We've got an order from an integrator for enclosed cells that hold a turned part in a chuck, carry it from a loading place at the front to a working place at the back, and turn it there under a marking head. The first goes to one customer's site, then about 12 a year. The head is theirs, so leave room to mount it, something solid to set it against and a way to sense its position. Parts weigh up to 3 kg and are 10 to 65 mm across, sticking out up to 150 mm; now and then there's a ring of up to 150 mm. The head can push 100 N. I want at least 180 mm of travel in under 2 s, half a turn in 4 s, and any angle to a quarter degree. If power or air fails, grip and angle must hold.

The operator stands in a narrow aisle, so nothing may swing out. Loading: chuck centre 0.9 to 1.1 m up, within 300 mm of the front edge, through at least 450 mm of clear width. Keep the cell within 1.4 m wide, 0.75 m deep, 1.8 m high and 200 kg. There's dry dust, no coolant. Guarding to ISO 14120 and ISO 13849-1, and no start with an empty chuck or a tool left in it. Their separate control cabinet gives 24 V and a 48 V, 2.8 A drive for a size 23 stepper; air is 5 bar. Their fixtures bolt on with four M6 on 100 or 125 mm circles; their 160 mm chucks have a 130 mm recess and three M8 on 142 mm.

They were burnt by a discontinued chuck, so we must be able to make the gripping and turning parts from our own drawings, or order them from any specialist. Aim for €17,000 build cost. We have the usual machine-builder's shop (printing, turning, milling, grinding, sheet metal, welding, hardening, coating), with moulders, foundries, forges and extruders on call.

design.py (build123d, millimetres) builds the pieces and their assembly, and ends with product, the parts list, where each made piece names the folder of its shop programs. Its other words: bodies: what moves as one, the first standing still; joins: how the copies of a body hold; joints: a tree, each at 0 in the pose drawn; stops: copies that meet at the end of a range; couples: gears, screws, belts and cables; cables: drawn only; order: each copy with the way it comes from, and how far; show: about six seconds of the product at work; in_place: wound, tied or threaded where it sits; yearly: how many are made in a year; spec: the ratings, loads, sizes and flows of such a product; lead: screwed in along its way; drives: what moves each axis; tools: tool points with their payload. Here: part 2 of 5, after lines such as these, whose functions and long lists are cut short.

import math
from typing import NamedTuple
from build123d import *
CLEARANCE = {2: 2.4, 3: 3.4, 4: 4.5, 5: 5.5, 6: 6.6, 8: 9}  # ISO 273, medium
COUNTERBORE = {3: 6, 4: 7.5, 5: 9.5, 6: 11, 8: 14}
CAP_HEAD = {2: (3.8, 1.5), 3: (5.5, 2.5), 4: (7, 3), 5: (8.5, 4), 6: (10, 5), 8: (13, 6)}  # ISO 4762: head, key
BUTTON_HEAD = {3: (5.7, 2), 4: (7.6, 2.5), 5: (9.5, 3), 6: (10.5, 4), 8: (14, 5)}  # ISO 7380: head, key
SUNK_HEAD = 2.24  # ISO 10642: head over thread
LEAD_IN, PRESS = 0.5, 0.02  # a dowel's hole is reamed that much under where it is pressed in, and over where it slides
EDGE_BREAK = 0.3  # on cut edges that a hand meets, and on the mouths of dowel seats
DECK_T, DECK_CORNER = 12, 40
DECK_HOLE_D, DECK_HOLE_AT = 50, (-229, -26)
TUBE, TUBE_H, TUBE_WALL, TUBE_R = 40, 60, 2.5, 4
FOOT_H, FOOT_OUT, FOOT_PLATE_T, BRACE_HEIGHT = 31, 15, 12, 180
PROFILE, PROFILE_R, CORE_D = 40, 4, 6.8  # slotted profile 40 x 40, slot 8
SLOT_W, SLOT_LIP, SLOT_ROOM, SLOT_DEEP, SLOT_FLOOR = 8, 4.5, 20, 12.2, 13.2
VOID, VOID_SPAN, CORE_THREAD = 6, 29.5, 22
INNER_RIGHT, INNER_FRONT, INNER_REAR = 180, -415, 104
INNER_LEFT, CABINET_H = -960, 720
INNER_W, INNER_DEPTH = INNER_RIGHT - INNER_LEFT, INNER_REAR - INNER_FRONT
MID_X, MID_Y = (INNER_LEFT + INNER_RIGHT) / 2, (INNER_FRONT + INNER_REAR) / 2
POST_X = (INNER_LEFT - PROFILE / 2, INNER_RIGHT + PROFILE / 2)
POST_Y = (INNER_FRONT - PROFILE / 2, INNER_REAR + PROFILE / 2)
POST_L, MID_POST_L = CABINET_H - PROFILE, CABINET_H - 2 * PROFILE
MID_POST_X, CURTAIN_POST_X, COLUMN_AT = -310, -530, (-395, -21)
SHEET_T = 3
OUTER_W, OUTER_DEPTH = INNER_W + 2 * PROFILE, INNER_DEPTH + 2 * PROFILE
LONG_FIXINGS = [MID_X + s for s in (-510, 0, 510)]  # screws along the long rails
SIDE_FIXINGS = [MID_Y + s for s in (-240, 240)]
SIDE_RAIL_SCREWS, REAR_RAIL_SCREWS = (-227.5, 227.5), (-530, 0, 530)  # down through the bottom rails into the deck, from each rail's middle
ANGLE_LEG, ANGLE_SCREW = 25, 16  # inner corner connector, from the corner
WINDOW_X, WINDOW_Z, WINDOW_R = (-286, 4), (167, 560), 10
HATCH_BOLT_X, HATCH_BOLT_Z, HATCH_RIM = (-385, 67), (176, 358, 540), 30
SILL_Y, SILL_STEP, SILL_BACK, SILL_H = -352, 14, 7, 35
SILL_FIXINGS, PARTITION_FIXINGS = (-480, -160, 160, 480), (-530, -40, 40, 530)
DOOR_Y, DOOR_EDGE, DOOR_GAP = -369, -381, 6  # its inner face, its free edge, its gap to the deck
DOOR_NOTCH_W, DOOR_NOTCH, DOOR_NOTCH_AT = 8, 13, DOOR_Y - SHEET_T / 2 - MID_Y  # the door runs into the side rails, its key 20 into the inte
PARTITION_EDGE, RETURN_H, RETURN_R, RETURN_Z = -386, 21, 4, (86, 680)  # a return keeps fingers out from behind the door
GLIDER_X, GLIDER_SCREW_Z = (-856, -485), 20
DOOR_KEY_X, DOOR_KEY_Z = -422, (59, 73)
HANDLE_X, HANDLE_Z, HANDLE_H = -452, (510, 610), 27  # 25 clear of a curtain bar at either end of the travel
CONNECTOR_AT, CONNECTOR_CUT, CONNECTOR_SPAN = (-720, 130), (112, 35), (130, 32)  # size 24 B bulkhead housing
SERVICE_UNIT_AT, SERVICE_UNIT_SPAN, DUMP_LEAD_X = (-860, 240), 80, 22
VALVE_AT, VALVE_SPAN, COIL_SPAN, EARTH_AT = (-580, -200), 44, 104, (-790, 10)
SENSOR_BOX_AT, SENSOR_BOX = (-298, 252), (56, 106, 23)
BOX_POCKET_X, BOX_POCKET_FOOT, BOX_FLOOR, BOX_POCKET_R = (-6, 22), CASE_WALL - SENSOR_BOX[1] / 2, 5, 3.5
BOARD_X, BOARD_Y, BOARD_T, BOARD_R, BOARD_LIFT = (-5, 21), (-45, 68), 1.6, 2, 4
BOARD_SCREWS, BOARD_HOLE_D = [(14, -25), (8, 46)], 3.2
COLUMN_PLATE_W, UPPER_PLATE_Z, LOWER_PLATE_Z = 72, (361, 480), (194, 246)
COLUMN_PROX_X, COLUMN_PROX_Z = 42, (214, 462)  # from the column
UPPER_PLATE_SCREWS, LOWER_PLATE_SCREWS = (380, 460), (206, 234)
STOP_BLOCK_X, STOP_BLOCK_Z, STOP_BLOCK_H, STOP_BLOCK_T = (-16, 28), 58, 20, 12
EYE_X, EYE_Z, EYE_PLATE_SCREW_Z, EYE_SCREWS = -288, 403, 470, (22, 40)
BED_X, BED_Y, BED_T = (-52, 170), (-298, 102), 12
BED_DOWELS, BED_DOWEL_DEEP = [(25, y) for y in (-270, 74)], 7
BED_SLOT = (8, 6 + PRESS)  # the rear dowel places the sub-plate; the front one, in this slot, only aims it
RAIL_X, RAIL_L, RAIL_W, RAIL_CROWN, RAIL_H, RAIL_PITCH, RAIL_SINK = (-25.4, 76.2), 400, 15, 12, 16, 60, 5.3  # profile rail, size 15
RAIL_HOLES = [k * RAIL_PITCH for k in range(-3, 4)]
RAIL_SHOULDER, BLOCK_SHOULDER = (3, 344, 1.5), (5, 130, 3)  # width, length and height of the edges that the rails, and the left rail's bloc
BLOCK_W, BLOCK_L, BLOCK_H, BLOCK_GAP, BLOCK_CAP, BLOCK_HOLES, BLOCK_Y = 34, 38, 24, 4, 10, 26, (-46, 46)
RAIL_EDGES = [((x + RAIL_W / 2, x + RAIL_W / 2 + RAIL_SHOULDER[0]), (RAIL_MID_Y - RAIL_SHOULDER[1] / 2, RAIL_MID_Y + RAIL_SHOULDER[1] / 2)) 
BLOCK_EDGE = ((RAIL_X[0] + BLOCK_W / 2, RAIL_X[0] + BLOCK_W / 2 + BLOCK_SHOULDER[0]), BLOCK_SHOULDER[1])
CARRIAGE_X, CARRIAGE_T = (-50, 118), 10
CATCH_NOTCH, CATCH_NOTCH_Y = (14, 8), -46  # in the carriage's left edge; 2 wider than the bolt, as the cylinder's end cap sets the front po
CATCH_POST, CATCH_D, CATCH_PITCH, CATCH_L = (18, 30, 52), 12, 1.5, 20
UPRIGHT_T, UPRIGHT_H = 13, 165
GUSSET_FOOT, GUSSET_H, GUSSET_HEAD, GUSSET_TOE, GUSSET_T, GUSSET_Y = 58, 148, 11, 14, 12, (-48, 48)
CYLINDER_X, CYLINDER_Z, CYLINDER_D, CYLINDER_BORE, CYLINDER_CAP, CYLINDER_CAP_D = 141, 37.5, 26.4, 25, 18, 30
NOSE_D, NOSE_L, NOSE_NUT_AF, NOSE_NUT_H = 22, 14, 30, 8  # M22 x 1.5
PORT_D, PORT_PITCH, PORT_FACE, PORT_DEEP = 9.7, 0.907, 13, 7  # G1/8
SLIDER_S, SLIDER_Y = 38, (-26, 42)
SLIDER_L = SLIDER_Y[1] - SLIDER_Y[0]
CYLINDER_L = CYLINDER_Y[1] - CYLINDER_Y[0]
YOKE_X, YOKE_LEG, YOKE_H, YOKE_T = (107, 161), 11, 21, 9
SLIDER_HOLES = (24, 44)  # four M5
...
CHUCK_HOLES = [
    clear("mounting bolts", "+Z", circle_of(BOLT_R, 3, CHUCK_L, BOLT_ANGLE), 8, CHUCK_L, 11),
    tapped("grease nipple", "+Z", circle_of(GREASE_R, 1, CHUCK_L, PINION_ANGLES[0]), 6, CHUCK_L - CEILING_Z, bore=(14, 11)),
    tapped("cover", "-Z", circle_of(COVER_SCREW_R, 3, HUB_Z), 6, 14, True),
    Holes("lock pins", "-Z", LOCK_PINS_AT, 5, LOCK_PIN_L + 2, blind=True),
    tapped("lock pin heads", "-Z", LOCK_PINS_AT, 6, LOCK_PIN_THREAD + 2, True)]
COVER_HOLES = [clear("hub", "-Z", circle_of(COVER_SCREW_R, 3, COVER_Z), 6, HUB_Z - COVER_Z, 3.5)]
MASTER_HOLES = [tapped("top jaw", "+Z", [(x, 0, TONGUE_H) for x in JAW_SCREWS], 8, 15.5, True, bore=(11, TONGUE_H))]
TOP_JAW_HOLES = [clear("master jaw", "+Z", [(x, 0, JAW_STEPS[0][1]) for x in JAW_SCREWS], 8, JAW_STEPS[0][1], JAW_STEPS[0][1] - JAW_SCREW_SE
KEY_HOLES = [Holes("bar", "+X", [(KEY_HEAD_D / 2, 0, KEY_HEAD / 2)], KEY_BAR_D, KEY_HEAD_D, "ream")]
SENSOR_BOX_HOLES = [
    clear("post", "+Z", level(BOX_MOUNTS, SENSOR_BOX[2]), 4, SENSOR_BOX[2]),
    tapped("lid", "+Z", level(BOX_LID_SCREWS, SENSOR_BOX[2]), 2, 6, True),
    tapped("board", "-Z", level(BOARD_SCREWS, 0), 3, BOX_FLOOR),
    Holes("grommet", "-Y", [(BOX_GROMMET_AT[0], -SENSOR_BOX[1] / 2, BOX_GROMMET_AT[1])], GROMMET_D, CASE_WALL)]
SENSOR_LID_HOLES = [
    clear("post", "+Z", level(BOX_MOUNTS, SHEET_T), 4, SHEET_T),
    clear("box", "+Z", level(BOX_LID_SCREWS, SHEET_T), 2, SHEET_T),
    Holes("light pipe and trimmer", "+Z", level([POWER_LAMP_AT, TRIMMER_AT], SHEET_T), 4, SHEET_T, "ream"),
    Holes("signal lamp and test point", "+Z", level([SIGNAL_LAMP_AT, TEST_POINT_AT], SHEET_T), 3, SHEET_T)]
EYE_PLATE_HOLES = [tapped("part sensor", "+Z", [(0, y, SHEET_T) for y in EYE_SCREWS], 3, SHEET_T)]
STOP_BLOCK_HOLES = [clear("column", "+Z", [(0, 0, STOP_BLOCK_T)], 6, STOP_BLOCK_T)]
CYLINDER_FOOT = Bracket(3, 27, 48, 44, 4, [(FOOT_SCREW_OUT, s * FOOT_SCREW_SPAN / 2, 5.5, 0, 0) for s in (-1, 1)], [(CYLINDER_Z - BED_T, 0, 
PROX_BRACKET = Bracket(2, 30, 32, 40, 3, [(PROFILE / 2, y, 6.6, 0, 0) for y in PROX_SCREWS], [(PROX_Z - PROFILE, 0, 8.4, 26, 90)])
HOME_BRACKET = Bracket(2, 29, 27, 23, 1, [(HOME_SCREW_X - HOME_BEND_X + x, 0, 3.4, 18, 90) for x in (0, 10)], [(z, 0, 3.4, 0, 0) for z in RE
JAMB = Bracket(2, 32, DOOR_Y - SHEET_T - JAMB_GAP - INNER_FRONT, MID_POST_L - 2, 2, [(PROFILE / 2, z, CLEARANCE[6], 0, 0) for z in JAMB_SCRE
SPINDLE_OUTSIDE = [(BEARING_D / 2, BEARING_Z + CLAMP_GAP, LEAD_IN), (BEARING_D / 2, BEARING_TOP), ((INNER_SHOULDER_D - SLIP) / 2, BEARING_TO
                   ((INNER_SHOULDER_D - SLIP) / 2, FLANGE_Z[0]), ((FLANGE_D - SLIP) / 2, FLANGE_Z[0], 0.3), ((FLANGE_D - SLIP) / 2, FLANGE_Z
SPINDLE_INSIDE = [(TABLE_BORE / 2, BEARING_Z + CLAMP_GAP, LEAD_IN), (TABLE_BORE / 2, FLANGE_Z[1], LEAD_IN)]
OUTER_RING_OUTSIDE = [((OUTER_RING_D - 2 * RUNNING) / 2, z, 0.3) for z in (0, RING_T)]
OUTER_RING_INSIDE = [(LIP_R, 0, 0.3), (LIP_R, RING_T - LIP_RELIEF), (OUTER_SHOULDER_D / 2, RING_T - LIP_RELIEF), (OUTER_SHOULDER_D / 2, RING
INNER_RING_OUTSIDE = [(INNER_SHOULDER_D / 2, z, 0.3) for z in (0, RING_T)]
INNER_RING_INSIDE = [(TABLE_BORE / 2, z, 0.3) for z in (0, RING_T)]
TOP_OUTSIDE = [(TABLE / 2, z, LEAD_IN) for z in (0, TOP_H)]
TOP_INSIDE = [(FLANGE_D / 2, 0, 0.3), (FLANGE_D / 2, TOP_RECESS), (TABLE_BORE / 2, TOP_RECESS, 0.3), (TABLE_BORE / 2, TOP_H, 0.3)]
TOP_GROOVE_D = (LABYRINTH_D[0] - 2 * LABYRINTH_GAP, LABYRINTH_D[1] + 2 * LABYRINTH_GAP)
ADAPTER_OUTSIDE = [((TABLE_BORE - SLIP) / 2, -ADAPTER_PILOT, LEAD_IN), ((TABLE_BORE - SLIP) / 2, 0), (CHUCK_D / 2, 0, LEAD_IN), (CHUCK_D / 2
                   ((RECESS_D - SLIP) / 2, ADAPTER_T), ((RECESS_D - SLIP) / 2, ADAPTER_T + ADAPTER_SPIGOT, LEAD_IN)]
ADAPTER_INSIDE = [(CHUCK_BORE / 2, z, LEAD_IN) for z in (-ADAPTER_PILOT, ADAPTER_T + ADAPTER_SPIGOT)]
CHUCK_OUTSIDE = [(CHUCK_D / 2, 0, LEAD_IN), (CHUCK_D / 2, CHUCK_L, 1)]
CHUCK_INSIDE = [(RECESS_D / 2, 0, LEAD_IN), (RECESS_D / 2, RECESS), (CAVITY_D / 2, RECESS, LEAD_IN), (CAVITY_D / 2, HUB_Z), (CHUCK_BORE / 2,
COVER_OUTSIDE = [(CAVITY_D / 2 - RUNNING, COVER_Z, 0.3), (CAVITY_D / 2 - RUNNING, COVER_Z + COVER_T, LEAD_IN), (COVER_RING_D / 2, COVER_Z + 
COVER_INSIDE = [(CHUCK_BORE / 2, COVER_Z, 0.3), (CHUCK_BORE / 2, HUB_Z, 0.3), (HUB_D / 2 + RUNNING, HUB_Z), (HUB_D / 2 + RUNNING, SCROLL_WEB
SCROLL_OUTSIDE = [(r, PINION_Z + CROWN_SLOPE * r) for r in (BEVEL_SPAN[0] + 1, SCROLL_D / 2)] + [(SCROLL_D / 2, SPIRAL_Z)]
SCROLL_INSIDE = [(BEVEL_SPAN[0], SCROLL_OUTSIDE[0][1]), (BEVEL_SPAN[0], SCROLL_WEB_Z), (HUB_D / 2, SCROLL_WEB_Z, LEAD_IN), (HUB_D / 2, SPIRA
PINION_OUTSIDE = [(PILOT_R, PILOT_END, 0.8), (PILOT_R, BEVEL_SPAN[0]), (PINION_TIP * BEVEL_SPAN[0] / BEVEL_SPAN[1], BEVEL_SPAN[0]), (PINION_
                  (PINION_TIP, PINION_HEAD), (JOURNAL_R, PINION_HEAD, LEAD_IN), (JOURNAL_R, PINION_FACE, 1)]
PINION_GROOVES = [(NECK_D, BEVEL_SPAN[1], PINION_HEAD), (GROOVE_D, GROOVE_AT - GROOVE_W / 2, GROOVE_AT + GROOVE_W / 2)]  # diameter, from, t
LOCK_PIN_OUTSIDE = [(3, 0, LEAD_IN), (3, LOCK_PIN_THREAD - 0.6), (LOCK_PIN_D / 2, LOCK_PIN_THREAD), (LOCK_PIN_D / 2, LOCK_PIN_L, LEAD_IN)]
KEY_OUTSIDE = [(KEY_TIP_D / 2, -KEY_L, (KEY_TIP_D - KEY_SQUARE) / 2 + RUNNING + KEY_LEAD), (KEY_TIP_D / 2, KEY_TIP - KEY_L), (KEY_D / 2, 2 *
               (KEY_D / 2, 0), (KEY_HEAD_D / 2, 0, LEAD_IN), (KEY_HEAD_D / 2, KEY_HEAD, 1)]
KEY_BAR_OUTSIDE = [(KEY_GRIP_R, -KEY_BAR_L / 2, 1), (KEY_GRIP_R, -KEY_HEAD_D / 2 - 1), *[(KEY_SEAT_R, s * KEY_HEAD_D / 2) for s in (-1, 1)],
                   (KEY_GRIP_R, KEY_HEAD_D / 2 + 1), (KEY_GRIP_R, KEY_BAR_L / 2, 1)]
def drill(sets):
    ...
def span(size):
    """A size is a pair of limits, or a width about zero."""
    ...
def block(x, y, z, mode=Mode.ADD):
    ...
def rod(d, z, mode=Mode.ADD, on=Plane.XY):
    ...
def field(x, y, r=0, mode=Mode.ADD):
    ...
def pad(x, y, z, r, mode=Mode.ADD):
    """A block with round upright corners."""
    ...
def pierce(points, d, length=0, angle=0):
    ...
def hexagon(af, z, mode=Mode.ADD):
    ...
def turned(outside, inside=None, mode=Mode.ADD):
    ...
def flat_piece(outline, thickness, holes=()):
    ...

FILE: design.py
def foot_plate_outline():
    with BuildSketch() as outline:
        field(TUBE + 10, TUBE + 10, TUBE_R)
    return outline.sketch


def make_foot_plate():
    return flat_piece(foot_plate_outline(), FOOT_PLATE_T, FOOT_PLATE_HOLES)


def deck_outline():
    with BuildSketch() as outline:
        with Locations((MID_X, MID_Y)):
            Rectangle(OUTER_W + 2 * SHEET_T, OUTER_DEPTH + 2 * SHEET_T)
        fillet(outline.vertices().group_by(Axis.Y)[0], DECK_CORNER)
        fillet(outline.vertices().group_by(Axis.Y)[-1], SHEET_T)
        pierce([DECK_HOLE_AT], DECK_HOLE_D)
    return outline.sketch


def make_deck():
    return flat_piece(deck_outline(), DECK_T, DECK_HOLES)


# ================================================================ cabinet
def profile_section(quarter_round=False):
    face, floor = PROFILE / 2, PROFILE / 2 - SLOT_DEEP
    flank = [(SLOT_FLOOR / 2, floor), (SLOT_ROOM / 2, floor + (SLOT_ROOM - SLOT_FLOOR) / 2), (SLOT_ROOM / 2, face - SLOT_LIP), (SLOT_W / 2, face - SLOT_LIP), (SLOT_W / 2, face)]
    with BuildSketch() as section:
        field(PROFILE, PROFILE, PROFILE_R)
        if quarter_round:
            with Locations((-face, face)):
                Circle(PROFILE, mode=Mode.INTERSECT)
        with PolarLocations(0, 2, angular_range=180) if quarter_round else PolarLocations(0, 4):
            Polygon(*flank, *[(-x, y) for x, y in flank[::-1]], align=None, mode=Mode.SUBTRACT)
        with Locations((-VOID_SPAN / 2, VOID_SPAN / 2)) if quarter_round else GridLocations(VOID_SPAN, VOID_SPAN, 2, 2):
            RectangleRounded(VOID, VOID, 1, mode=Mode.SUBTRACT)
        Circle(CORE_D / 2, mode=Mode.SUBTRACT)
    return section.sketch


def cross_holes(face, along, d, head):
    """A screw's head passes the lips and bears on the slot's floor."""
    at = [(0, FACES[face][1] * PROFILE / 2, z) for z in along]
    return [Holes("lips", face, at, head, SLOT_LIP + 1), Holes("screw", face, at, d, PROFILE)]


SIDE_RAIL_HOLES = cross_holes("+Y", SIDE_RAIL_SCREWS, CLEARANCE[6], COUNTERBORE[6]) + cross_holes("-Y", SIDE_RAIL_SCREWS, CLEARANCE[6], COUNTERBORE[6])[:1]  # either way up
REAR_RAIL_HOLES = cross_holes("+Y", [MID_POST_X - MID_X], 8.5, COUNTERBORE[8]) + cross_holes("-Y", REAR_RAIL_SCREWS, CLEARANCE[6], COUNTERBORE[6])
FRONT_RAIL_HOLES = cross_holes("+Y", [CURTAIN_POST_X - MID_X], 8.5, COUNTERBORE[8])


def profile_holes(length, cross=()):
    return [*[tapped("end", face, [(0, 0, s * length / 2)], 8, CORE_THREAD) for face, s in (("+Z", 1), ("-Z", -1))], *cross]


def profile_bar(length, cross=(), quarter_round=False):
    with BuildPart() as bar:
        extrude(profile_section(quarter_round), length / 2, both=True)
        drill(profile_holes(length, cross))
    return bar.part


def make_front_post():
    return profile_bar(POST_L, quarter_round=True)


def make_post():
    return profile_bar(POST_L)


def make_column():
    return profile_bar(CABINET_H)


def make_mid_post():
    return profile_bar(MID_POST_L)


def make_side_rail():
    with BuildPart() as rail:
        add(profile_bar(INNER_DEPTH, SIDE_RAIL_HOLES))
        with Locations((PROFILE / 2, 0, DOOR_NOTCH_AT)):
            block((-DOOR_NOTCH, 0), PROFILE, DOOR_NOTCH_W, Mode.SUBTRACT)
    return rail.part


def make_rear_rail():
    return profile_bar(INNER_W, REAR_RAIL_HOLES)


def make_front_rail():
    return profile_bar(INNER_W, FRONT_RAIL_HOLES)


SILL_SECTION = [(-SILL_STEP, 0), (SILL_BACK, 0), (SILL_BACK, SILL_H), (0, SILL_H), (0, SILL_STEP), (-SILL_STEP, SILL_STEP)]


def make_sill():
    with BuildPart() as sill:
        with BuildSketch(Plane.YZ):
            Polygon(*SILL_SECTION, align=None)
        extrude(amount=INNER_W / 2, both=True)
        drill(SILL_HOLES)
    return sill.part


RAIL_LEVELS = (PROFILE / 2, CABINET_H - PROFILE / 2)
REAR_WALL_SCREWS = [(x, z) for z in RAIL_LEVELS for x in LONG_FIXINGS] + [(x, CABINET_H / 2) for x in POST_X]
SIDE_WALL_SCREWS = [(y, z) for z in RAIL_LEVELS for y in SIDE_FIXINGS] + [(POST_Y[1], CABINET_H / 2)]
ROOF_SCREWS = [(x, y) for y in POST_Y for x in LONG_FIXINGS]
HEADER_SCREWS = [(MID_X + x, SILL_Y + SILL_SCREW_Y) for x in SILL_FIXINGS]
HATCH_BOLTS = [(x, z) for x in HATCH_BOLT_X for z in HATCH_BOLT_Z]
CONNECTOR_BOLTS = [(CONNECTOR_AT[0] + i * CONNECTOR_SPAN[0] / 2, CONNECTOR_AT[1] + j * CONNECTOR_SPAN[1] / 2) for i in (-1, 1) for j in (-1, 1)]
SERVICE_UNIT_SCREWS = [(SERVICE_UNIT_AT[0] + s * SERVICE_UNIT_SPAN / 2, SERVICE_UNIT_AT[1]) for s in (-1, 1)]
PARTITION_SCREWS = [(MID_X + x, z) for x in PARTITION_FIXINGS[:2] for z in (SILL_STEP / 2, CABINET_H - SILL_STEP / 2)]
GLIDER_SCREWS = [(x, z) for z in (GLIDER_SCREW_Z, CABINET_H - GLIDER_SCREW_Z) for x in GLIDER_X]


def rear_wall_outline():
    with BuildSketch() as outline:
        field((MID_X - OUTER_W / 2, MID_X + OUTER_W / 2), (0, CABINET_H), 2)
        field(WINDOW_X, WINDOW_Z, WINDOW_R, Mode.SUBTRACT)
        with Locations(CONNECTOR_AT):
            field(*CONNECTOR_CUT, 2, Mode.SUBTRACT)
        pierce(REAR_WALL_SCREWS + HATCH_BOLTS + SERVICE_UNIT_SCREWS, CLEARANCE[6])
        pierce(CONNECTOR_BOLTS, CLEARANCE[4])
        pierce([SERVICE_UNIT_AT], 16)
        pierce([(SERVICE_UNIT_AT[0] + DUMP_LEAD_X, SERVICE_UNIT_AT[1])], 10)
    return outline.sketch


def make_rear_wall():
    return flat_piece(rear_wall_outline(), SHEET_T)


def hatch_outline():
    with BuildSketch() as outline:
        field((HATCH_BOLT_X[0] - HATCH_RIM, HATCH_BOLT_X[1] + HATCH_RIM), (WINDOW_Z[0] - HATCH_RIM, WINDOW_Z[1] + HATCH_RIM), WINDOW_R)
        pierce(HATCH_BOLTS, CLEARANCE[6])
    return outline.sketch


def make_hatch():
    return flat_piece(hatch_outline(), SHEET_T)


def side_wall_outline():
    with BuildSketch() as outline:
        field((INNER_FRONT - PROFILE_R, INNER_REAR + PROFILE), (0, CABINET_H), 2)
        pierce(SIDE_WALL_SCREWS, CLEARANCE[6])
    return outline.sketch


def make_side_wall():
    return flat_piece(side_wall_outline(), SHEET_T)


def roof_outline():
    with BuildSketch() as outline:
        with Locations((MID_X, MID_Y)):
            Rectangle(OUTER_W, OUTER_DEPTH)
        fillet(outline.vertices().group_by(Axis.Y)[0], PROFILE)
        fillet(outline.vertices().group_by(Axis.Y)[-1], PROFILE_R)
        pierce(ROOF_SCREWS, CLEARANCE[6])
        pierce(HEADER_SCREWS, CLEARANCE[5])
        pierce([COLUMN_AT], CLEARANCE[8])
    return outline.sketch


def make_roof():
    return flat_piece(roof_outline(), SHEET_T)


RETURN_START = PARTITION_EDGE - SHEET_T - RETURN_R


def partition_outline(tab=0):
    """The flat, with so much of the return unfolded."""
    with BuildSketch() as outline:
        field((INNER_LEFT + 1, RETURN_START - 2), (0.5, CABINET_H - 0.5), 2)
        field((INNER_LEFT - PROFILE + 1, MID_X - PROFILE), (PROFILE + 1, POST_L - 1), 2)  # between the side rails it reaches the wall
        field((RETURN_START - 2, RETURN_START + tab), RETURN_Z)
        pierce(PARTITION_SCREWS, CLEARANCE[5])
    return outline.sketch


def make_partition():  # closes the cabinet behind the open door
    inner = PARTITION_EDGE - SHEET_T
    with BuildPart() as sheet:
        extrude(partition_outline(), SHEET_T)
        with BuildSketch(Plane.XZ.offset(-RETURN_Z[1])) as section:
            Polygon((RETURN_START - 1, 0), (PARTITION_EDGE, 0), (PARTITION_EDGE, RETURN_H), (inner, RETURN_H), (inner, SHEET_T), (RETURN_START - 1, SHEET_T), align=None)
            fillet(section.vertices().sort_by_distance((inner, SHEET_T, 0))[0], RETURN_R)
            fillet(section.vertices().sort_by_distance((PARTITION_EDGE, 0, 0))[0], RETURN_R + SHEET_T)
        extrude(amount=RETURN_Z[1] - RETURN_Z[0])
    return sheet.part


def door_outline():
    with BuildSketch() as outline:
        field((INNER_LEFT - DOOR_NOTCH, DOOR_EDGE), (DOOR_GAP, CABINET_H - DOOR_GAP), 2)
        pierce(GLIDER_SCREWS + [(DOOR_KEY_X, z) for z in DOOR_KEY_Z], CLEARANCE[4])
        pierce([(HANDLE_X, z) for z in HANDLE_Z], CLEARANCE[6])
    return outline.sketch


def make_door():
    return flat_piece(door_outline(), SHEET_T)


# ================================================================ sensor mounts
COLUMN_PLATE_X = (-PROFILE / 2, COLUMN_PLATE_W - PROFILE / 2)


def upper_plate_outline():
    with BuildSketch() as outline:
        field(COLUMN_PLATE_X, UPPER_PLATE_Z, 1)
        pierce([(0, z) for z in UPPER_PLATE_SCREWS] + [(COLUMN_PROX_X, UPPER_PLATE_Z[0] + 10)], CLEARANCE[6])
        pierce([(COLUMN_PROX_X, COLUMN_PROX_Z[1])], 8.4, 22, 90)
    return outline.sketch


def make_upper_plate():
    return flat_piece(upper_plate_outline(), SHEET_T)


def lower_plate_outline():
    with BuildSketch() as outline:
        field(COLUMN_PLATE_X, LOWER_PLATE_Z, 1)
        pierce([(0, z) for z in LOWER_PLATE_SCREWS], CLEARANCE[6])
        pierce([(COLUMN_PROX_X, sum(LOWER_PLATE_Z) / 2)], 8.4, 22, 90)
    return outline.sketch


def make_lower_plate():
    return flat_piece(lower_plate_outline(), SHEET_T)


def eye_plate_outline():
    x, y = MID_POST_X - EYE_X, EYE_PLATE_SCREW_Z - EYE_Z
    with BuildSketch() as outline:
        field(20, (-10, y + 12))
        field((x - 12, 10), (y - 12, y + 12))
        fillet(outline.vertices(), 2)
        pierce([(x, y)], CLEARANCE[6])
    return outline.sketch


def make_eye_plate():
    return flat_piece(eye_plate_outline(), SHEET_T, EYE_PLATE_HOLES)


def stop_block_outline():
    with BuildSketch() as outline:
        field(STOP_BLOCK_X, STOP_BLOCK_H, 2)
    return outline.sketch


def make_stop_block():
    return flat_piece(stop_block_outline(), STOP_BLOCK_T, STOP_BLOCK_HOLES)


def bent_angle(b):
    with BuildPart() as angle:
        with BuildSketch(Plane.XZ) as section:
            Polygon((0, 0), (b.foot, 0), (b.foot, b.t), (b.t, b.t), (b.t, b.leg), (0, b.leg), align=None)
            fillet(section.vertices().sort_by_distance((b.t, b.t, 0))[0], b.t)
            fillet(section.vertices().sort_by_distance((0, 0, 0))[0], 2 * b.t)
        extrude(amount=b.width / 2, both=True)
        fillet(angle.edges().filter_by(Axis.Z).group_by(Axis.X)[-1] + angle.edges().filter_by(Axis.X).group_by(Axis.Z)[-1], b.corner)
        for plane, slots in ((Plane.XY, b.foot_slots), (Plane.ZY, b.leg_slots)):
            for along, across, *slot in slots:
                with BuildSketch(plane):
                    with Locations((along, across)):
                        SlotOverall(slot[1], slot[0], slot[2]) if slot[1] else Circle(slot[0] / 2)
                extrude(amount=b.t, both=True, mode=Mode.SUBTRACT)
    return angle.part


def make_switch_bracket():
    return bent_angle(PROX_BRACKET)


def make_jamb():  # closes the gap between the right front post and the shut door
    return bent_angle(JAMB)


def make_home_bracket():
    return bent_angle(HOME_BRACKET)


def make_cylinder_foot():
    return bent_angle(CYLINDER_FOOT)


def sensor_box_outline():
    with BuildSketch() as outline:
        field(*SENSOR_BOX[:2], 2)
    return outline.sketch


def make_sensor_box():
    with BuildPart() as box:
        extrude(sensor_box_outline(), SENSOR_BOX[2])
        pad(BOX_POCKET_X, (BOX_POCKET_FOOT, SENSOR_BOX[1]), (BOX_FLOOR, SENSOR_BOX[2]), BOX_POCKET_R, Mode.SUBTRACT)
        drill(SENSOR_BOX_HOLES)
    return box.part


def make_sensor_box_lid():
    return flat_piece(sensor_box_outline(), SHEET_T, SENSOR_LID_HOLES)


def make_sensor_board():
    with BuildPart() as board:
        with BuildSketch():
            field(BOARD_X, BOARD_Y, BOARD_R)
            pierce(BOARD_SCREWS, BOARD_HOLE_D)
        extrude(amount=BOARD_T)
    return board.part


# ================================================================ slide
def make_sub_plate():
    with BuildPart() as plate:
        block(BED_X, BED_Y, (0, BED_T))
        for edge in RAIL_EDGES:
            block(*edge, (BED_T, BED_T + RAIL_SHOULDER[2]))
        with BuildSketch():
            with Locations(BED_DOWELS[0]):
                SlotOverall(*BED_SLOT, 90)
        extrude(amount=BED_DOWEL_DEEP, mode=Mode.SUBTRACT)
        chamfer(plate.faces().sort_by(Axis.Z)[0].inner_wires()[0].edges(), EDGE_BREAK)
        drill(BED_HOLES)
    return plate.part


def make_carriage_plate():
    with BuildPart() as plate:
        block(CARRIAGE_X, TABLE, (0, CARRIAGE_T))
        block(*BLOCK_EDGE, (-BLOCK_SHOULDER[2], 0))
        with BuildSketch():
            with Locations((CARRIAGE_X[0], CATCH_NOTCH_Y)):
                SlotOverall(*CATCH_NOTCH)
        extrude(amount=CARRIAGE_T, mode=Mode.SUBTRACT)
        drill(CARRIAGE_HOLES)
    return plate.part


def make_upright():
    with BuildPart() as plate:
        block((UPRIGHT_FOOT, TABLE / 2), TABLE, (-UPRIGHT_T, 0))
        Hole(TABLE_BORE / 2)  # long work passes through
        drill(UPRIGHT_HOLES)
    return plate.part


GUSSET_OUTLINE = [(0, 0), (GUSSET_FOOT, 0), (GUSSET_FOOT, GUSSET_TOE), (GUSSET_HEAD, GUSSET_H), (0, GUSSET_H)]


def make_gusset():
    with BuildPart() as gusset:
        with BuildSketch():
            Polygon(*GUSSET_OUTLINE, align=None)
        extrude(amount=GUSSET_T / 2, both=True)
        drill(GUSSET_HOLES)
    return gusset.part


def make_yoke():
    with BuildPart() as yoke:
        block(YOKE_X, SLIDER_Y, (0, YOKE_H))
        block((YOKE_X[0] + YOKE_LEG, YOKE_X[1]), SLIDER_Y, (0, YOKE_H - YOKE_T), Mode.SUBTRACT)
        with BuildSketch(Plane.XY.offset(YOKE_H - YOKE_T)):
            with Locations((CYLINDER_X, DRIVE_Y)):
                SlotOverall(*DRIVE_SLOT[:2])
        extrude(amount=DRIVE_SLOT[2], mode=Mode.SUBTRACT)
        drill(YOKE_HOLES)
    return yoke.part


def make_stop_dog():
    with BuildPart() as dog:
        block(DOG_X, DOG_Y, (0, DOG_T))
        block(DOG_X, (DOG_Y[1] - DOG_HEAD, DOG_Y[1]), (0, DOG_H))
        block(DOG_X, DOG_GROOVE[0], (DOG_H - DOG_GROOVE[1], DOG_H), Mode.SUBTRACT)
        with BuildSketch():
            for at, length in zip(DOG_SCREWS, DOG_SLOTS):
                with Locations(at):
                    SlotOverall(length, CLEARANCE[5], 90)
        extrude(amount=DOG_T, mode=Mode.SUBTRACT)
        with BuildSketch(Plane.XY.offset(DOG_T)):
            with Locations(DOG_SCREWS[1]):
                SlotOverall(*DOG_POCKET, 90)
        extrude(amount=DOG_H, mode=Mode.SUBTRACT)
    return dog.part


def make_damper_post():
    with BuildPart() as post:
        block(*DAMPER_POST[:2], (0, DAMPER_POST[2]))
        drill(DAMPER_POST_HOLES)
    return post.part


def make_catch_post():
    with BuildPart() as post:
        block(*CATCH_POST[:2], (0, CATCH_POST[2]))
        drill(CATCH_POST_HOLES)
    return post.part


# ================================================================ rotary table
def make_table_base():
    with BuildPart() as base:
        block(TABLE, TABLE, (0, BASE_H))
        seat_z = BEARING_Z + CLAMP_GAP
        turned([(OUTER_RING_D / 2, 0), (OUTER_RING_D / 2, seat_z), (BEARING_OD / 2, seat_z, LEAD_IN), (BEARING_OD / 2, BEARING_TOP), (OUTER_SHOULDER_D / 2, BEARING_TOP),
                (OUTER_SHOULDER_D / 2, WHEEL_ROOM_Z), (WHEEL_ROOM_D / 2, WHEEL_ROOM_Z), (WHEEL_ROOM_D / 2, BASE_H)], mode=Mode.SUBTRACT)
        with Locations((0, 0, BASE_H)):
            add(make_ring(*LABYRINTH_D, LABYRINTH_H))
        drill(TABLE_BASE_HOLES + WORM_BORE)
    return base.part


def turned_piece(outside, inside=None, holes=()):
    with BuildPart() as piece:
        turned(outside, inside)
        drill(holes)
    return piece.part


def make_spindle():
    return turned_piece(SPINDLE_OUTSIDE, SPINDLE_INSIDE, SPINDLE_HOLES)


def make_outer_clamp_ring():
    return turned_piece(OUTER_RING_OUTSIDE, OUTER_RING_INSIDE, OUTER_RING_HOLES)


def make_inner_clamp_ring():
    return turned_piece(INNER_RING_OUTSIDE, INNER_RING_INSIDE, INNER_RING_HOLES)


def make_table_top():
    with BuildPart() as top:
        turned(TOP_OUTSIDE, TOP_INSIDE)
        add(make_ring(*TOP_GROOVE_D, LABYRINTH_H), mode=Mode.SUBTRACT)
        drill(TABLE_TOP_HOLES)
    return top.part

def make_adapter():
    return turned_piece(ADAPTER_OUTSIDE, ADAPTER_INSIDE, ADAPTER_HOLES)


def make_coupling_housing():
    with BuildPart() as housing:
        pad(HOUSING, HOUSING, (0, HOUSING_H), 1)
        with Locations((0, 0, HOUSING_H)):
            CounterBoreHole(HOUSING_BORE / 2, (MOTOR_PILOT + RUNNING) / 2, MOTOR_FLANGE, HOUSING_H - HOUSING_FLOOR)  # NEMA 23 pilot
        chamfer(housing.faces().sort_by(Axis.Z)[-1].inner_wires()[0].edges(), LEAD_IN)
        rod(ACCESS_D, (0, HOUSING), Mode.SUBTRACT, Plane((0, 0, ACCESS_Z), z_dir=FACES["-X"]))
        turned([((THRUST_OD - SLIP) / 2, -SPIGOT_L, 0.3), ((THRUST_OD - SLIP) / 2, 0)])
        rod(SCALLOP_D, HOUSING, Mode.SUBTRACT, Plane((0, *SCALLOP_AT), z_dir=FACES["-X"]))
        drill(HOUSING_HOLES)
    return housing.part


# ================================================================ chuck
def make_chuck_body():
    with BuildPart() as body:
        turned(CHUCK_OUTSIDE, CHUCK_INSIDE)
        hub = (HUB_D - SLIDING) / 2
        turned([(CAVITY_D / 2, HUB_Z), (CAVITY_D / 2, CEILING_Z)], [(hub - LEAD_IN, HUB_Z), (hub, HUB_Z + LEAD_IN), (hub, CEILING_Z)], Mode.SUBTRACT)
        with BuildSketch(*[Plane.YZ.rotated((0, 0, a)) for a in JAW_ANGLES]):
            field(SLOT_WIDE, (SLOT_Z, GUIDE_Z[0]))
            field(SLOT_NARROW, GUIDE_Z)
            field(SLOT_WIDE, (GUIDE_Z[1], CHUCK_L))
        extrude(amount=CHUCK_D, mode=Mode.SUBTRACT)
        for a in PINION_ANGLES:
            radial = Plane((0, 0, PINION_Z), z_dir=polar(1, a))
            rod(PINION_D, (BEVEL_SPAN[0], CHUCK_D), Mode.SUBTRACT, radial)
            rod(PILOT_D, (0, BEVEL_SPAN[0]), Mode.SUBTRACT, radial)
        drill(CHUCK_HOLES)
    return body.part


def make_chuck_cover():
    with BuildPart() as cover:
        turned(COVER_OUTSIDE, COVER_INSIDE)
        with PolarLocations(0, 3, PINION_ANGLES[0]):  # notches for the pinions' pilots
            block((0, COVER_RING_D), COVER_NOTCH, (PINION_Z - COVER_NOTCH / 2, CEILING_Z), Mode.SUBTRACT)
        drill(COVER_HOLES)
    return cover.part


def spiral_arc(k, offset=0):
    """Start, middle and end of the k-th arc of the scroll's ridge: the involute of a hexagon."""
    side = SPIRAL_PITCH / 6
    centre = Vector(polar(side, 60 * k + 120))
    return [centre + Vector(polar(SPIRAL_START_R + k * side + offset, 60 * k + a)) for a in (0, 30, 60)]


def spiral_ridge():
    last = SPIRAL_ARCS - 1
    with BuildSketch() as ridge:
        with BuildLine():
            for k in range(SPIRAL_ARCS):
                ThreePointArc(*spiral_arc(k, RIDGE_W / 2))
                ThreePointArc(*spiral_arc(k, -RIDGE_W / 2))
            for k, end, heading in ((0, 0, -90), (last, 2, 60 * SPIRAL_ARCS + 90)):
                ThreePointArc(spiral_arc(k, RIDGE_W / 2)[end], spiral_arc(k)[end] + Vector(polar(RIDGE_W / 2, heading)), spiral_arc(k, -RIDGE_W / 2)[end])
        make_face()
        Circle(SCROLL_D / 2, mode=Mode.INTERSECT)  # its last arc runs out at the rim
    return ridge.sketch


def crown_space():
    """A vee tooth space along x that aims at the origin, its mouth toward -z."""
    slope, start, length, high = CROWN_ROOT / BEVEL_SPAN[1], BEVEL_SPAN[0] - 1, 20, 5
    lean = math.tan(math.radians(BEVEL_PRESSURE))
    half = high * lean / math.sqrt(1 - (slope * lean) ** 2)
    with BuildPart() as space:
        with BuildSketch(Plane.YZ.offset(start)) as vee:
            Polygon((0, slope * start), (-half, slope * start - high), (half, slope * start - high), align=None)
            fillet(vee.vertices().sort_by(Axis.X)[1], ROOT_R)
        extrude(amount=length * math.hypot(1, slope), dir=(1, 0, slope))
    return space.part


def make_scroll():  # the spiral's flanks are finish-milled before hardening, as the shop has no scroll grinder
    space = crown_space()
    with BuildPart() as scroll:
        turned(SCROLL_OUTSIDE, SCROLL_INSIDE)
        with Locations((0, 0, PINION_Z)):
            with PolarLocations(0, CROWN_TEETH):
                add(space, mode=Mode.SUBTRACT)
        extrude(Pos(0, 0, SPIRAL_Z) * spiral_ridge(), CEILING_Z - SCROLL_FLOAT - SPIRAL_Z, dir=(0, 0, 1))
    return scroll.part


def pinion_flanks():
    """The outer end of a tooth space along x: two involutes and a full round root."""
    pitch_r, pressure = BEVEL_SPAN[1] * PINION_TEETH / CROWN_TEETH, math.radians(BEVEL_PRESSURE)
    base_r, start = pitch_r * math.cos(pressure), PINION_SPACE / 2 / pitch_r - math.tan(pressure) + pressure
    first, last = (math.sqrt((r / base_r) ** 2 - 1) for r in (PINION_FLANK, PINION_TIP + RUNNING))
    rolls = [first + (last - first) * k / 6 for k in range(7)]
    points = [polar(base_r * math.hypot(1, roll), math.degrees(start + roll - math.atan(roll))) for roll in rolls]
    with BuildLine() as flanks:
        flank = Spline(*points, tangents=[polar(1, math.degrees(start + roll)) for roll in (first, last)])
        mirror(flank, Plane.XZ)
        TangentArc(points[0], (points[0][0], -points[0][1]), tangent=-(flank % 0))
    return flanks.wire()


def pinion_space():
    flanks = pinion_flanks()
    left, right = flanks @ 0, flanks @ 1
    with BuildSketch() as section:
        with BuildLine():
            add(flanks)
            Polyline(left, (PINION_TIP + 1, left.Y), (PINION_TIP + 1, right.Y), right)
        make_face()
    with BuildPart() as space:
        loft([Pos(0, 0, z) * section.face().scale(z / BEVEL_SPAN[1]) for z in (BEVEL_SPAN[0] - 0.5, BEVEL_SPAN[1] + 0.5)], ruled=True)
    return space.part


def make_pinion():  # the origin is the apex of its cone
    space, mouth = pinion_space(), PINION_FACE - SOCKET_MOUTH[1]
    with BuildPart() as pinion:
        turned(PINION_OUTSIDE)
        for d, start, end in PINION_GROOVES:
            turned([(PINION_D, start), (PINION_D, end)], [(d / 2, start), (d / 2, end)], Mode.SUBTRACT)
        with PolarLocations(0, PINION_TEETH, 180 / PINION_TEETH):
            add(space, mode=Mode.SUBTRACT)
        pad(KEY_SQUARE, KEY_SQUARE, (PINION_FACE - SOCKET_DEEP, PINION_FACE), SOCKET_R, Mode.SUBTRACT)
        rod(SOCKET_MOUTH[0], (mouth, PINION_FACE), Mode.SUBTRACT)
        chamfer(pinion.faces().filter_by(Plane.XY).sort_by(Axis.Z)[-2].inner_wires()[0].edges(), KEY_LEAD)
    return pinion.part


def make_lock_pin():
    with BuildPart() as pin:
        turned(LOCK_PIN_OUTSIDE)
        block(2 * LOCK_PIN_D, LOCK_PIN_SLOT[0], (0, LOCK_PIN_SLOT[1]), Mode.SUBTRACT)
    return pin.part


def jaw_corners(nose, end, width, stock=0):
    lean = math.tan(math.radians(NOSE_ANGLE))
    side = [(nose - stock, stock * lean - NOSE_LAND / 2), (nose + (width - NOSE_LAND) / 2 / lean, -width / 2), (end, -width / 2)]
    return [(x, -y) for x, y in side[::-1]] + side


def cross_arc(x, radius, width, aside=0):
    """Three points of an arc across a jaw, bulging outward to x."""
    return [(x - radius + math.sqrt(radius ** 2 - (y - aside) ** 2), y) for y in (-width / 2, aside, width / 2)]


def jaw_teeth(number):
    """Where the scroll's groove crosses that jaw."""
    first = SPIRAL_START_R + SPIRAL_PITCH * ((JAW_ANGLES[number] - 30) / 360 + 0.5) - JAW_R
    return [x for k in range(-3, 7) if FIRST_TOOTH <= (x := first + k * SPIRAL_PITCH) <= MASTER_X[1] - TOOTH_W / 2]


def tooth_flanks(x, width):
    """The hollow flank suits the spiral's outer turn, the round one its inner turn."""
    return [cross_arc(x + s * TOOTH_W / 2, r, width, SPIRAL_PITCH / math.tau) for s, r in zip((-1, 1), TOOTH_RADII)]


MASTER_GROOVE_Z = (GUIDE_Z[0] - WAY_PLAY / 2 - JAW_SEAT_Z, GUIDE_Z[1] + WAY_PLAY / 2 - JAW_SEAT_Z)
MASTER_WEB = SLOT_NARROW - 4 * RUNNING
SEAT_RELIEF = TONGUE_H + 0.5


def master_jaw(number):
    with BuildPart() as jaw:
        with BuildSketch(Plane.XY.offset(MASTER_Z)):
            Polygon(*jaw_corners(*MASTER_X, MASTER_W), align=None)
        extrude(amount=TONGUE_H - MASTER_Z)
        with BuildSketch(Plane.YZ):  # the seat beside the tongue, and the guide grooves
            field((TONGUE_W / 2, MASTER_W), (0, TONGUE_H))
            field((TONGUE_W / 2, TONGUE_W / 2 + GRIND_RELIEF[0]), (-GRIND_RELIEF[1], 0))
            field((MASTER_WEB / 2, MASTER_W), MASTER_GROOVE_Z)
            mirror(about=Plane.YZ)
        extrude(amount=MASTER_X[1], dir=(1, 0, 0), mode=Mode.SUBTRACT)
        with Locations((TENON_X, 0)):
            block(TENON_W + SLIP, JAW_W, (-SEAT_RELIEF, TONGUE_H), Mode.SUBTRACT)
        for x in jaw_teeth(number):
            hollow, bulge = tooth_flanks(x, MASTER_W)
            with BuildSketch(Plane.XY.offset(MASTER_Z)):
                with BuildLine():
                    ThreePointArc(*bulge)
                    Line(bulge[2], hollow[2])
                    ThreePointArc(*hollow[::-1])
                    Line(hollow[0], bulge[0])
                make_face()
                Polygon(*jaw_corners(*MASTER_X, MASTER_W), align=None, mode=Mode.INTERSECT)
            extrude(amount=TOOTH_H, dir=(0, 0, -1))
        drill(MASTER_HOLES)
    return jaw.part


def make_master_jaw_a():
    return master_jaw(0)


def make_master_jaw_b():
    return master_jaw(1)


def make_master_jaw_c():
    return master_jaw(2)


def jaw_step_outline(end, stock=0):
    """With that much left for grinding on nose and riser."""
    riser, heel = cross_arc(end + RISER_FLAT, RISER_R, JAW_W), JAW_STEPS[-1][0] + RISER_FLAT
    side = [(-1, JAW_W / 2), (heel - HEEL_BEVEL, JAW_W / 2), (heel, HEEL_LAND / 2)]
    with BuildSketch() as outline:
        with BuildLine():
            Polyline(*jaw_corners(0, riser[0][0], JAW_W, stock))
            ThreePointArc(*riser)
        make_face()
        Polygon(*[(x, -y) for x, y in side], *side[::-1], align=None, mode=Mode.INTERSECT)
        field((end + stock, heel + 1), JAW_W, mode=Mode.SUBTRACT)
    return outline.sketch


def make_top_jaw():
    with BuildPart() as jaw:
        for end, height in JAW_STEPS:
            extrude(jaw_step_outline(end), height, dir=(0, 0, 1))
        with Locations((TENON_X, 0)):
            block(TENON_W + 2 * GRIND_RELIEF[0], JAW_W, (0, GRIND_RELIEF[1]), Mode.SUBTRACT)
            block(TENON_W, JAW_W, (-TENON_H, GRIND_RELIEF[1]))
        block((0, JAW_STEPS[-1][0] + 1), TONGUE_W + SLIP, (-TENON_H, SEAT_RELIEF), Mode.SUBTRACT)
        with Locations(*[(0, 0, z) for z in NOSE_SERRATIONS], *[(end, 0, z) for (end, _), heights in zip(JAW_STEPS, RISER_SERRATIONS) for z in heights]):
            block(2 * SERRATION, JAW_W + 1, (0, SERRATION_W), Mode.SUBTRACT)
        drill(TOP_JAW_HOLES)
    return jaw.part


def make_chuck_key():
    with BuildPart() as key:
        turned(KEY_OUTSIDE)
        with PolarLocations(0, 4):
            block((KEY_SQUARE / 2 - RUNNING, KEY_D), KEY_D, (-KEY_L, KEY_TIP - KEY_L), Mode.SUBTRACT)
        drill(KEY_HOLES)
    return key.part


def make_key_bar():
    return turned_piece(KEY_BAR_OUTSIDE)


# ================================================================ standard parts
def make_cap_screw(d, length):
    head, key = CAP_HEAD[d]
    with BuildPart() as screw:
        turned([(d / 2, -length, d / 10), (d / 2, 0), (head / 2, 0), (head / 2, d, d / 10)])
        hexagon(key, (0.45 * d, d), Mode.SUBTRACT)
    return screw.part


def make_button_screw(d, length):
    head, key = BUTTON_HEAD[d]
    with BuildPart() as screw:
        with BuildSketch(Plane.XZ):
            with BuildLine():
                Polyline((0.38 * d, 0.55 * d), (0, 0.55 * d), (0, -length), (0.4 * d, -length), (d / 2, d / 10 - length), (d / 2, 0), (head / 2, 0), (head / 2, 0.08 * d))
                RadiusArc((0.38 * d, 0.55 * d), (head / 2, 0.08 * d), d)
            make_face()
        revolve(axis=Axis.Z)
        hexagon(key, (0.22 * d, d), Mode.SUBTRACT)
    return screw.part


def make_sunk_screw(d, length):
    with BuildPart() as screw:
        turned([(d / 2, -length, d / 10), (d / 2, (1 - SUNK_HEAD) * d / 2), (SUNK_HEAD * d / 2, 0)])
        hexagon(BUTTON_HEAD[d][1], (-0.44 * d, 0), Mode.SUBTRACT)
    return screw.part


def make_set_screw(d, length):
    with BuildPart() as screw:
        turned([(d / 2, -length, d / 10), (d / 2, 0)])
        hexagon(d / 2, (-d, 0), Mode.SUBTRACT)
    return screw.part


def make_nut(d, af, height):
    with BuildPart() as nut:
        hexagon(af, (0, height))
        turned([(0.6 * af, z, min(0.11 * af, 0.4 * height)) for z in (0, height)], [(d / 2, 0), (d / 2, height)], Mode.INTERSECT)
    return nut.part


def make_ring(bore, d, height):
    return turned_piece([(d / 2, 0), (d / 2, height)], [(bore / 2, 0), (bore / 2, height)])


def make_lock_nut(d, af, height, overall):
    with BuildPart() as nut:
        add(make_nut(d, af, height))
        turned([(0.47 * af, height), (0.4 * af, overall)], [(d / 2, height), (d / 2, overall)])
    return nut.part


def make_dowel(d, length):
    return turned_piece([(d / 2, z, min(d, length) / 10) for z in (0, length)])


NUT_RIB, NUT_BODY, NUT_NECK, NUT_BALL = 1.2, 6.4, 7.8, 3.5  # for slot 8, from the underside of its lips


def nut_section():
    side = [(4.35, -NUT_BODY), (6.75, -4), (6.75, 0), (NUT_NECK / 2, 0), (NUT_NECK / 2, NUT_RIB)]
    Polygon(*side, *[(-y, z) for y, z in side[::-1]], align=None)


def make_slot_nut(d):  # its sprung ball presses on the slot's floor, so that it stays where it is put
    with BuildPart() as nut:
        with BuildSketch(Plane.YZ.offset(-8)):
            nut_section()
        extrude(amount=22)
        with Locations((11, 0, SLOT_LIP - SLOT_DEEP + NUT_BALL / 2)):
            Sphere(NUT_BALL / 2)
        Hole(d / 2)
    return nut.part


ANGLE_WEB = (-SLOT_LIP - NUT_BODY, NUT_RIB - SLOT_LIP)
ANGLE_THREADS = [[(ANGLE_SCREW, 0, s) for s in ANGLE_WEB[::-1]], [(s, 0, ANGLE_SCREW) for s in ANGLE_WEB[::-1]]]
ANGLE_HOLES = [tapped("set screw", face, ends[:1], 6, NUT_RIB + NUT_BODY) for face, ends in zip(("+Z", "+X"), ANGLE_THREADS)]


def make_corner_connector():  # it lies inside the slots of a rail along x and a post along z
    with BuildPart() as connector:
        for leg in (Plane.YZ.shift_origin((0, 0, -SLOT_LIP)), Plane((-SLOT_LIP, 0, 0), x_dir=FACES["-Y"], z_dir=FACES["+Z"])):
            with BuildSketch(leg.offset(1)):
                nut_section()
            extrude(amount=ANGLE_LEG - 1)
        block((ANGLE_WEB[0], 1), NUT_NECK, ANGLE_WEB)
        block(ANGLE_WEB, NUT_NECK, (ANGLE_WEB[0], 1))
        drill(ANGLE_HOLES)
    return connector.part


GREASE_NIPPLE_D = 6  # thread, major diameter
GREASE_NIPPLE_DEEP = 5.5  # length of the thread
GREASE_NIPPLE_AF = 7  # hexagon, across flats
GREASE_NIPPLE_BODY = 3  # height of the hexagon
GREASE_NIPPLE_ANGLE = 0  # the head's lean from the thread's axis
GREASE_NIPPLE_Z = 3  # height at which the head's axis leaves the thread's
GREASE_NIPPLE_OUT = 0  # along the head's axis to its foot
GREASE_NIPPLE_HEAD = 6.5  # diameter of the head's bead, which the coupler grips


def make_grease_nipple_nipple():
    lean = math.radians(GREASE_NIPPLE_ANGLE)
    along = (math.sin(lean), 0, math.cos(lean))
    with BuildPart() as nipple:
        Cylinder(GREASE_NIPPLE_D / 2, GREASE_NIPPLE_DEEP, align=(Align.CENTER, Align.CENTER, Align.MAX))
        chamfer(nipple.edges().group_by(Axis.Z)[0], 0.6)
        with BuildSketch():
            RegularPolygon(GREASE_NIPPLE_AF / 2, 6, major_radius=False, rotation=30)  # a flat faces +x
        extrude(amount=GREASE_NIPPLE_BODY)
        with BuildSketch(Plane(origin=(0, 0, GREASE_NIPPLE_Z), x_dir=(along[2], 0, -along[0]), z_dir=(0, -1, 0))):  # half the head
            f = GREASE_NIPPLE_OUT
            Polygon((0, 0), (3, 0), (3, f), (2.45, f + 1.4), (2.45, f + 2.8), (GREASE_NIPPLE_HEAD / 2, f + 3.8), (GREASE_NIPPLE_HEAD / 2, f + 4.9), (1.6, f + 7.5), (0, f + 7.5), align=None)
        revolve(axis=Axis((0, 0, GREASE_NIPPLE_Z), along))
        with Locations(Plane(origin=(0, 0, GREASE_NIPPLE_Z), x_dir=(along[2], 0, -along[0]), z_dir=along).offset(GREASE_NIPPLE_OUT + 7.5)):
            Cylinder(1, 1, mode=Mode.SUBTRACT)
            with Locations((0, 0, -0.9)):
                Sphere(0.9)  # the ball that closes it
        with Locations((0, 0, -GREASE_NIPPLE_DEEP)):
            Cylinder(1.25, GREASE_NIPPLE_DEEP + GREASE_NIPPLE_Z, align=(Align.CENTER, Align.CENTER, Align.MIN), mode=Mode.SUBTRACT)
    return nipple.part


def make_levelling_foot():
    with BuildPart() as foot:
        turned([(30, -FOOT_H, 1), (30, 7 - FOOT_H), (13, -15), (11, -13), (5, -13), (5, -3), (6, -3), (6, 80, 1)])
        hexagon(17, (-7, 0))
    return foot.part


def make_corner_cube(quarter_round):
    with BuildPart() as cube:
        pad(PROFILE, PROFILE, span(PROFILE), PROFILE_R)
        if quarter_round:
            with Locations((-PROFILE / 2, PROFILE / 2)):
                rod(2 * PROFILE, PROFILE, Mode.INTERSECT)
        for face in ("+X", "-Y", "+Z"):
            rod(14.5, (-14, PROFILE), Mode.SUBTRACT, Plane((0, 0, 0), z_dir=FACES[face]))
            rod(8.5, PROFILE, Mode.SUBTRACT, Plane((0, 0, 0), z_dir=FACES[face]))
    return cube.part


# ================================================================ bought units of the slide
def rail_section(play):
    side = [(RAIL_W / 2, 0), (RAIL_W / 2, 5), (4.5, 8), (4.5, 10), (RAIL_CROWN / 2, 11.5), (RAIL_CROWN / 2, RAIL_H - 0.5), (RAIL_CROWN / 2 - 0.5, RAIL_H + play)]
    with BuildSketch(Plane.XZ) as section:
        Polygon(*[(x + play, z) for x, z in side], *[(-x - play, z) for x, z in side[::-1]], align=None)
    return section.sketch


def make_guide_rail():
    with BuildPart() as rail:
        extrude(rail_section(0), RAIL_L / 2, both=True)
        drill([clear("rail", "+Z", [(0, y, RAIL_H) for y in RAIL_HOLES], 4, RAIL_H, RAIL_SINK)])
    return rail.part


CAP_SCREWS_AT = [(-12, 0, 15), (12, 0, 15), (0, 0, 19.5)]  # two screws and the grease port of an end cap


def make_guide_block():
    end = BLOCK_L / 2 + BLOCK_CAP
    with BuildPart() as body:
        block(BLOCK_W, BLOCK_L, (BLOCK_GAP, BLOCK_H))
        extrude(rail_section(0.05), BLOCK_L, both=True, mode=Mode.SUBTRACT)
        with Locations(*CAP_SCREWS_AT):
            rod(2, 2 * end, on=Plane.XZ)
            rod(4, (end, end + 1.2), on=Plane.XZ)
            rod(4, (-end - 1.2, -end), on=Plane.XZ)
        drill([tapped("carriage", "+Z", square_of(BLOCK_HOLES, BLOCK_H), 4, 6)])
    return body.part


def make_guide_end_cap():
    with BuildPart() as cap:
        block(BLOCK_W - 0.6, (BLOCK_L / 2, BLOCK_L / 2 + BLOCK_CAP), (BLOCK_GAP, BLOCK_H - 0.5))
        extrude(rail_section(0.2), BLOCK_L, both=True, mode=Mode.SUBTRACT)
        with Locations(*CAP_SCREWS_AT):
            rod(2, 2 * BLOCK_L, Mode.SUBTRACT, Plane.XZ)
    return cap.part


PORTS_AT = [(PORT_FACE, 0, s * (CYLINDER_L - CYLINDER_CAP) / 2) for s in (-1, 1)]


def make_cylinder_tube():
    end, inner = CYLINDER_L / 2, CYLINDER_L / 2 - CYLINDER_CAP
    half = [(CYLINDER_D / 2, inner), (CYLINDER_CAP_D / 2, inner, LEAD_IN), (CYLINDER_CAP_D / 2, end), (NOSE_D / 2, end), (NOSE_D / 2, end + NOSE_L, 1.5)]
    with BuildPart() as tube:
        turned([(r, -z, *c) for r, z, *c in half[::-1]] + half)
        rod(CYLINDER_BORE, 2 * inner, Mode.SUBTRACT)
        with Locations((0, 0, end + NOSE_L), (0, 0, -end - NOSE_L)):
            rod(16, 2, Mode.SUBTRACT)
        rod(3, CYLINDER_L - CYLINDER_CAP + 4, Mode.SUBTRACT)
        for at in PORTS_AT:
            port = Plane(at, z_dir=FACES["+X"])
            rod(16.6, (0, 5), Mode.SUBTRACT, port)
            rod(PORT_D, (-PORT_DEEP, 0), Mode.SUBTRACT, port)
            rod(4, (-PORT_FACE - 2, 0), Mode.SUBTRACT, port)
    return tube.part


SLIDER_THREADS = [(SLIDER_S / 2, y, z) for z in span(SLIDER_HOLES[1]) for y in span(SLIDER_HOLES[0])]


def make_cylinder_slider():  # with the piston, whose magnets drag it through the tube's wall
    with BuildPart() as slider:
        pad(SLIDER_S, SLIDER_S, span(SLIDER_L), 3)
        Hole((CYLINDER_D + RUNNING) / 2)
        for z in (-SLIDER_L / 2, SLIDER_L / 2 - 1.5):
            turned([(17, z), (17, z + 1.5)], [(15.2, z), (15.2, z + 1.5)], Mode.SUBTRACT)
        drill([tapped("load", "+X", SLIDER_THREADS, 5, 8)])
        rod(CYLINDER_BORE - RUNNING, SLIDER_L - 1)
        for z in (-24, -8, 8, 24):
            turned([(CYLINDER_BORE / 2, z + s) for s in (-1, 1)], [(10, z + s) for s in (-1, 1)], Mode.SUBTRACT)
    return slider.part


THROTTLE_OUTLET, THROTTLE_REACH = Plane((0, 0, 16), z_dir=FACES["+X"]), 24


def make_throttle_body():
    with BuildPart() as body:
        turned([(PORT_D / 2, -6, 0.6), (PORT_D / 2, 9), (6.5, 9), (6.5, 22), (2, 22), (2, 27), (4.5, 27), (4.5, 32, 0.6)])
        hexagon(13.2, (0, 9))
        hexagon(10, (22, 25))
        rod(9.5, (0, THROTTLE_REACH - 3), on=THROTTLE_OUTLET)
        rod(5, (-6, 19), Mode.SUBTRACT)
        rod(4.1, (0, THROTTLE_REACH), Mode.SUBTRACT, THROTTLE_OUTLET)
    return body.part


def make_throttle_collet():
    with BuildPart() as collet:
        rod(10, (THROTTLE_REACH - 3, THROTTLE_REACH), on=THROTTLE_OUTLET)
        rod(4.1, (0, THROTTLE_REACH), Mode.SUBTRACT, THROTTLE_OUTLET)
    return collet.part


def make_damper():  # pressed in to its own stop
    with BuildPart() as damper:
        turned([(4, 0, 0.5), (4, 8), (DAMPER_D / 2, 8, 0.5), (DAMPER_D / 2, DAMPER_L, 0.5)])
        with PolarLocations(0, 2):  # spanner flats
            block((5, DAMPER_D), DAMPER_D, (8, 14), Mode.SUBTRACT)
    return damper.part


def make_catch_plunger():  # at rest, with its bolt drawn in
    with BuildPart() as plunger:
        turned([(CATCH_D / 2, -CATCH_L, 0.8), (CATCH_D / 2, 10), (11, 14), (11, 32, 2)])
        hexagon(17, (0, 6))
    return plunger.part


VALVE_OUTLET = 30


def make_valve():
    with BuildPart() as valve:
        pad(22, 66, (0, 28), 2)
        with GridLocations(0, COIL_SPAN, 1, 2):
            block(22, 38, (2, 44))
        with Locations((0, -11, 18), (0, 11, 18)):
            rod(10, (0, VALVE_OUTLET), on=Plane.YZ)
        with Locations((0, 0, 18)):
            rod(12, (-22, 0), on=Plane.YZ)
        with Locations((0, -14, 18), (0, 14, 18)):  # exhaust silencers
            rod(11, (-26, 0), on=Plane.YZ)
        drill([clear("deck", "+Z", [(0, s * VALVE_SPAN / 2, 28) for s in (-1, 1)], 4, 28)])
    return valve.part


def make_air_service_unit():
    with BuildPart() as unit:
        pad(120, 42, (-44, 0), 4)
        with Locations((0, 0, -23)):
            rod(36, (0, 110), on=Plane.XZ)
            rod(30, (-66, 0), on=Plane.XZ)
            rod(12, (-84, 0), on=Plane.YZ)  # inlet nipple for the shop's air line
            rod(7.2, (-84, -50), Mode.SUBTRACT, Plane.YZ)
        with Locations((-42, 0, -23), (42, 0, -23)):
            rod(26, (-46, 0), on=Plane.XZ)
        rod(38, (-62, -44))
        rod(14, (0, 16))
        with Locations((DUMP_LEAD_X, 0)):
            rod(8, (0, 16))
        drill([tapped("wall", "+Z", [(s * SERVICE_UNIT_SPAN / 2, 0, 0) for s in (-1, 1)], 6, 12)])
    return unit.part


# ================================================================ bought units of the rotary table
BALL_R = (BEARING_D + BEARING_OD) / 4


def main_bearing_ring(inner, outer):
    with BuildPart() as ring:
        turned([(outer, z, 0.3) for z in (0, BEARING_B)], [(inner, z, 0.3) for z in (0, BEARING_B)])
        with Locations((0, 0, BEARING_B / 2)):
            Torus(BALL_R, 0.52 * BALL_D, mode=Mode.SUBTRACT)
    return ring.part


def make_main_bearing_outer_ring():
    return main_bearing_ring(BALL_R + 0.3 * BALL_D, BEARING_OD / 2)


def make_main_bearing_inner_ring():
    return main_bearing_ring(BEARING_D / 2, BALL_R - 0.3 * BALL_D)


def make_main_bearing_balls():
    with BuildPart() as balls:
        turned([(BALL_R + 0.7, 3.2), (BALL_R + 0.7, 6.4)], [(BALL_R - 0.7, 3.2), (BALL_R - 0.7, 6.4)])
        with Locations((0, 0, BEARING_B / 2)):
            with PolarLocations(BALL_R, BALLS):
                Sphere(BALL_D / 2)
    return balls.part
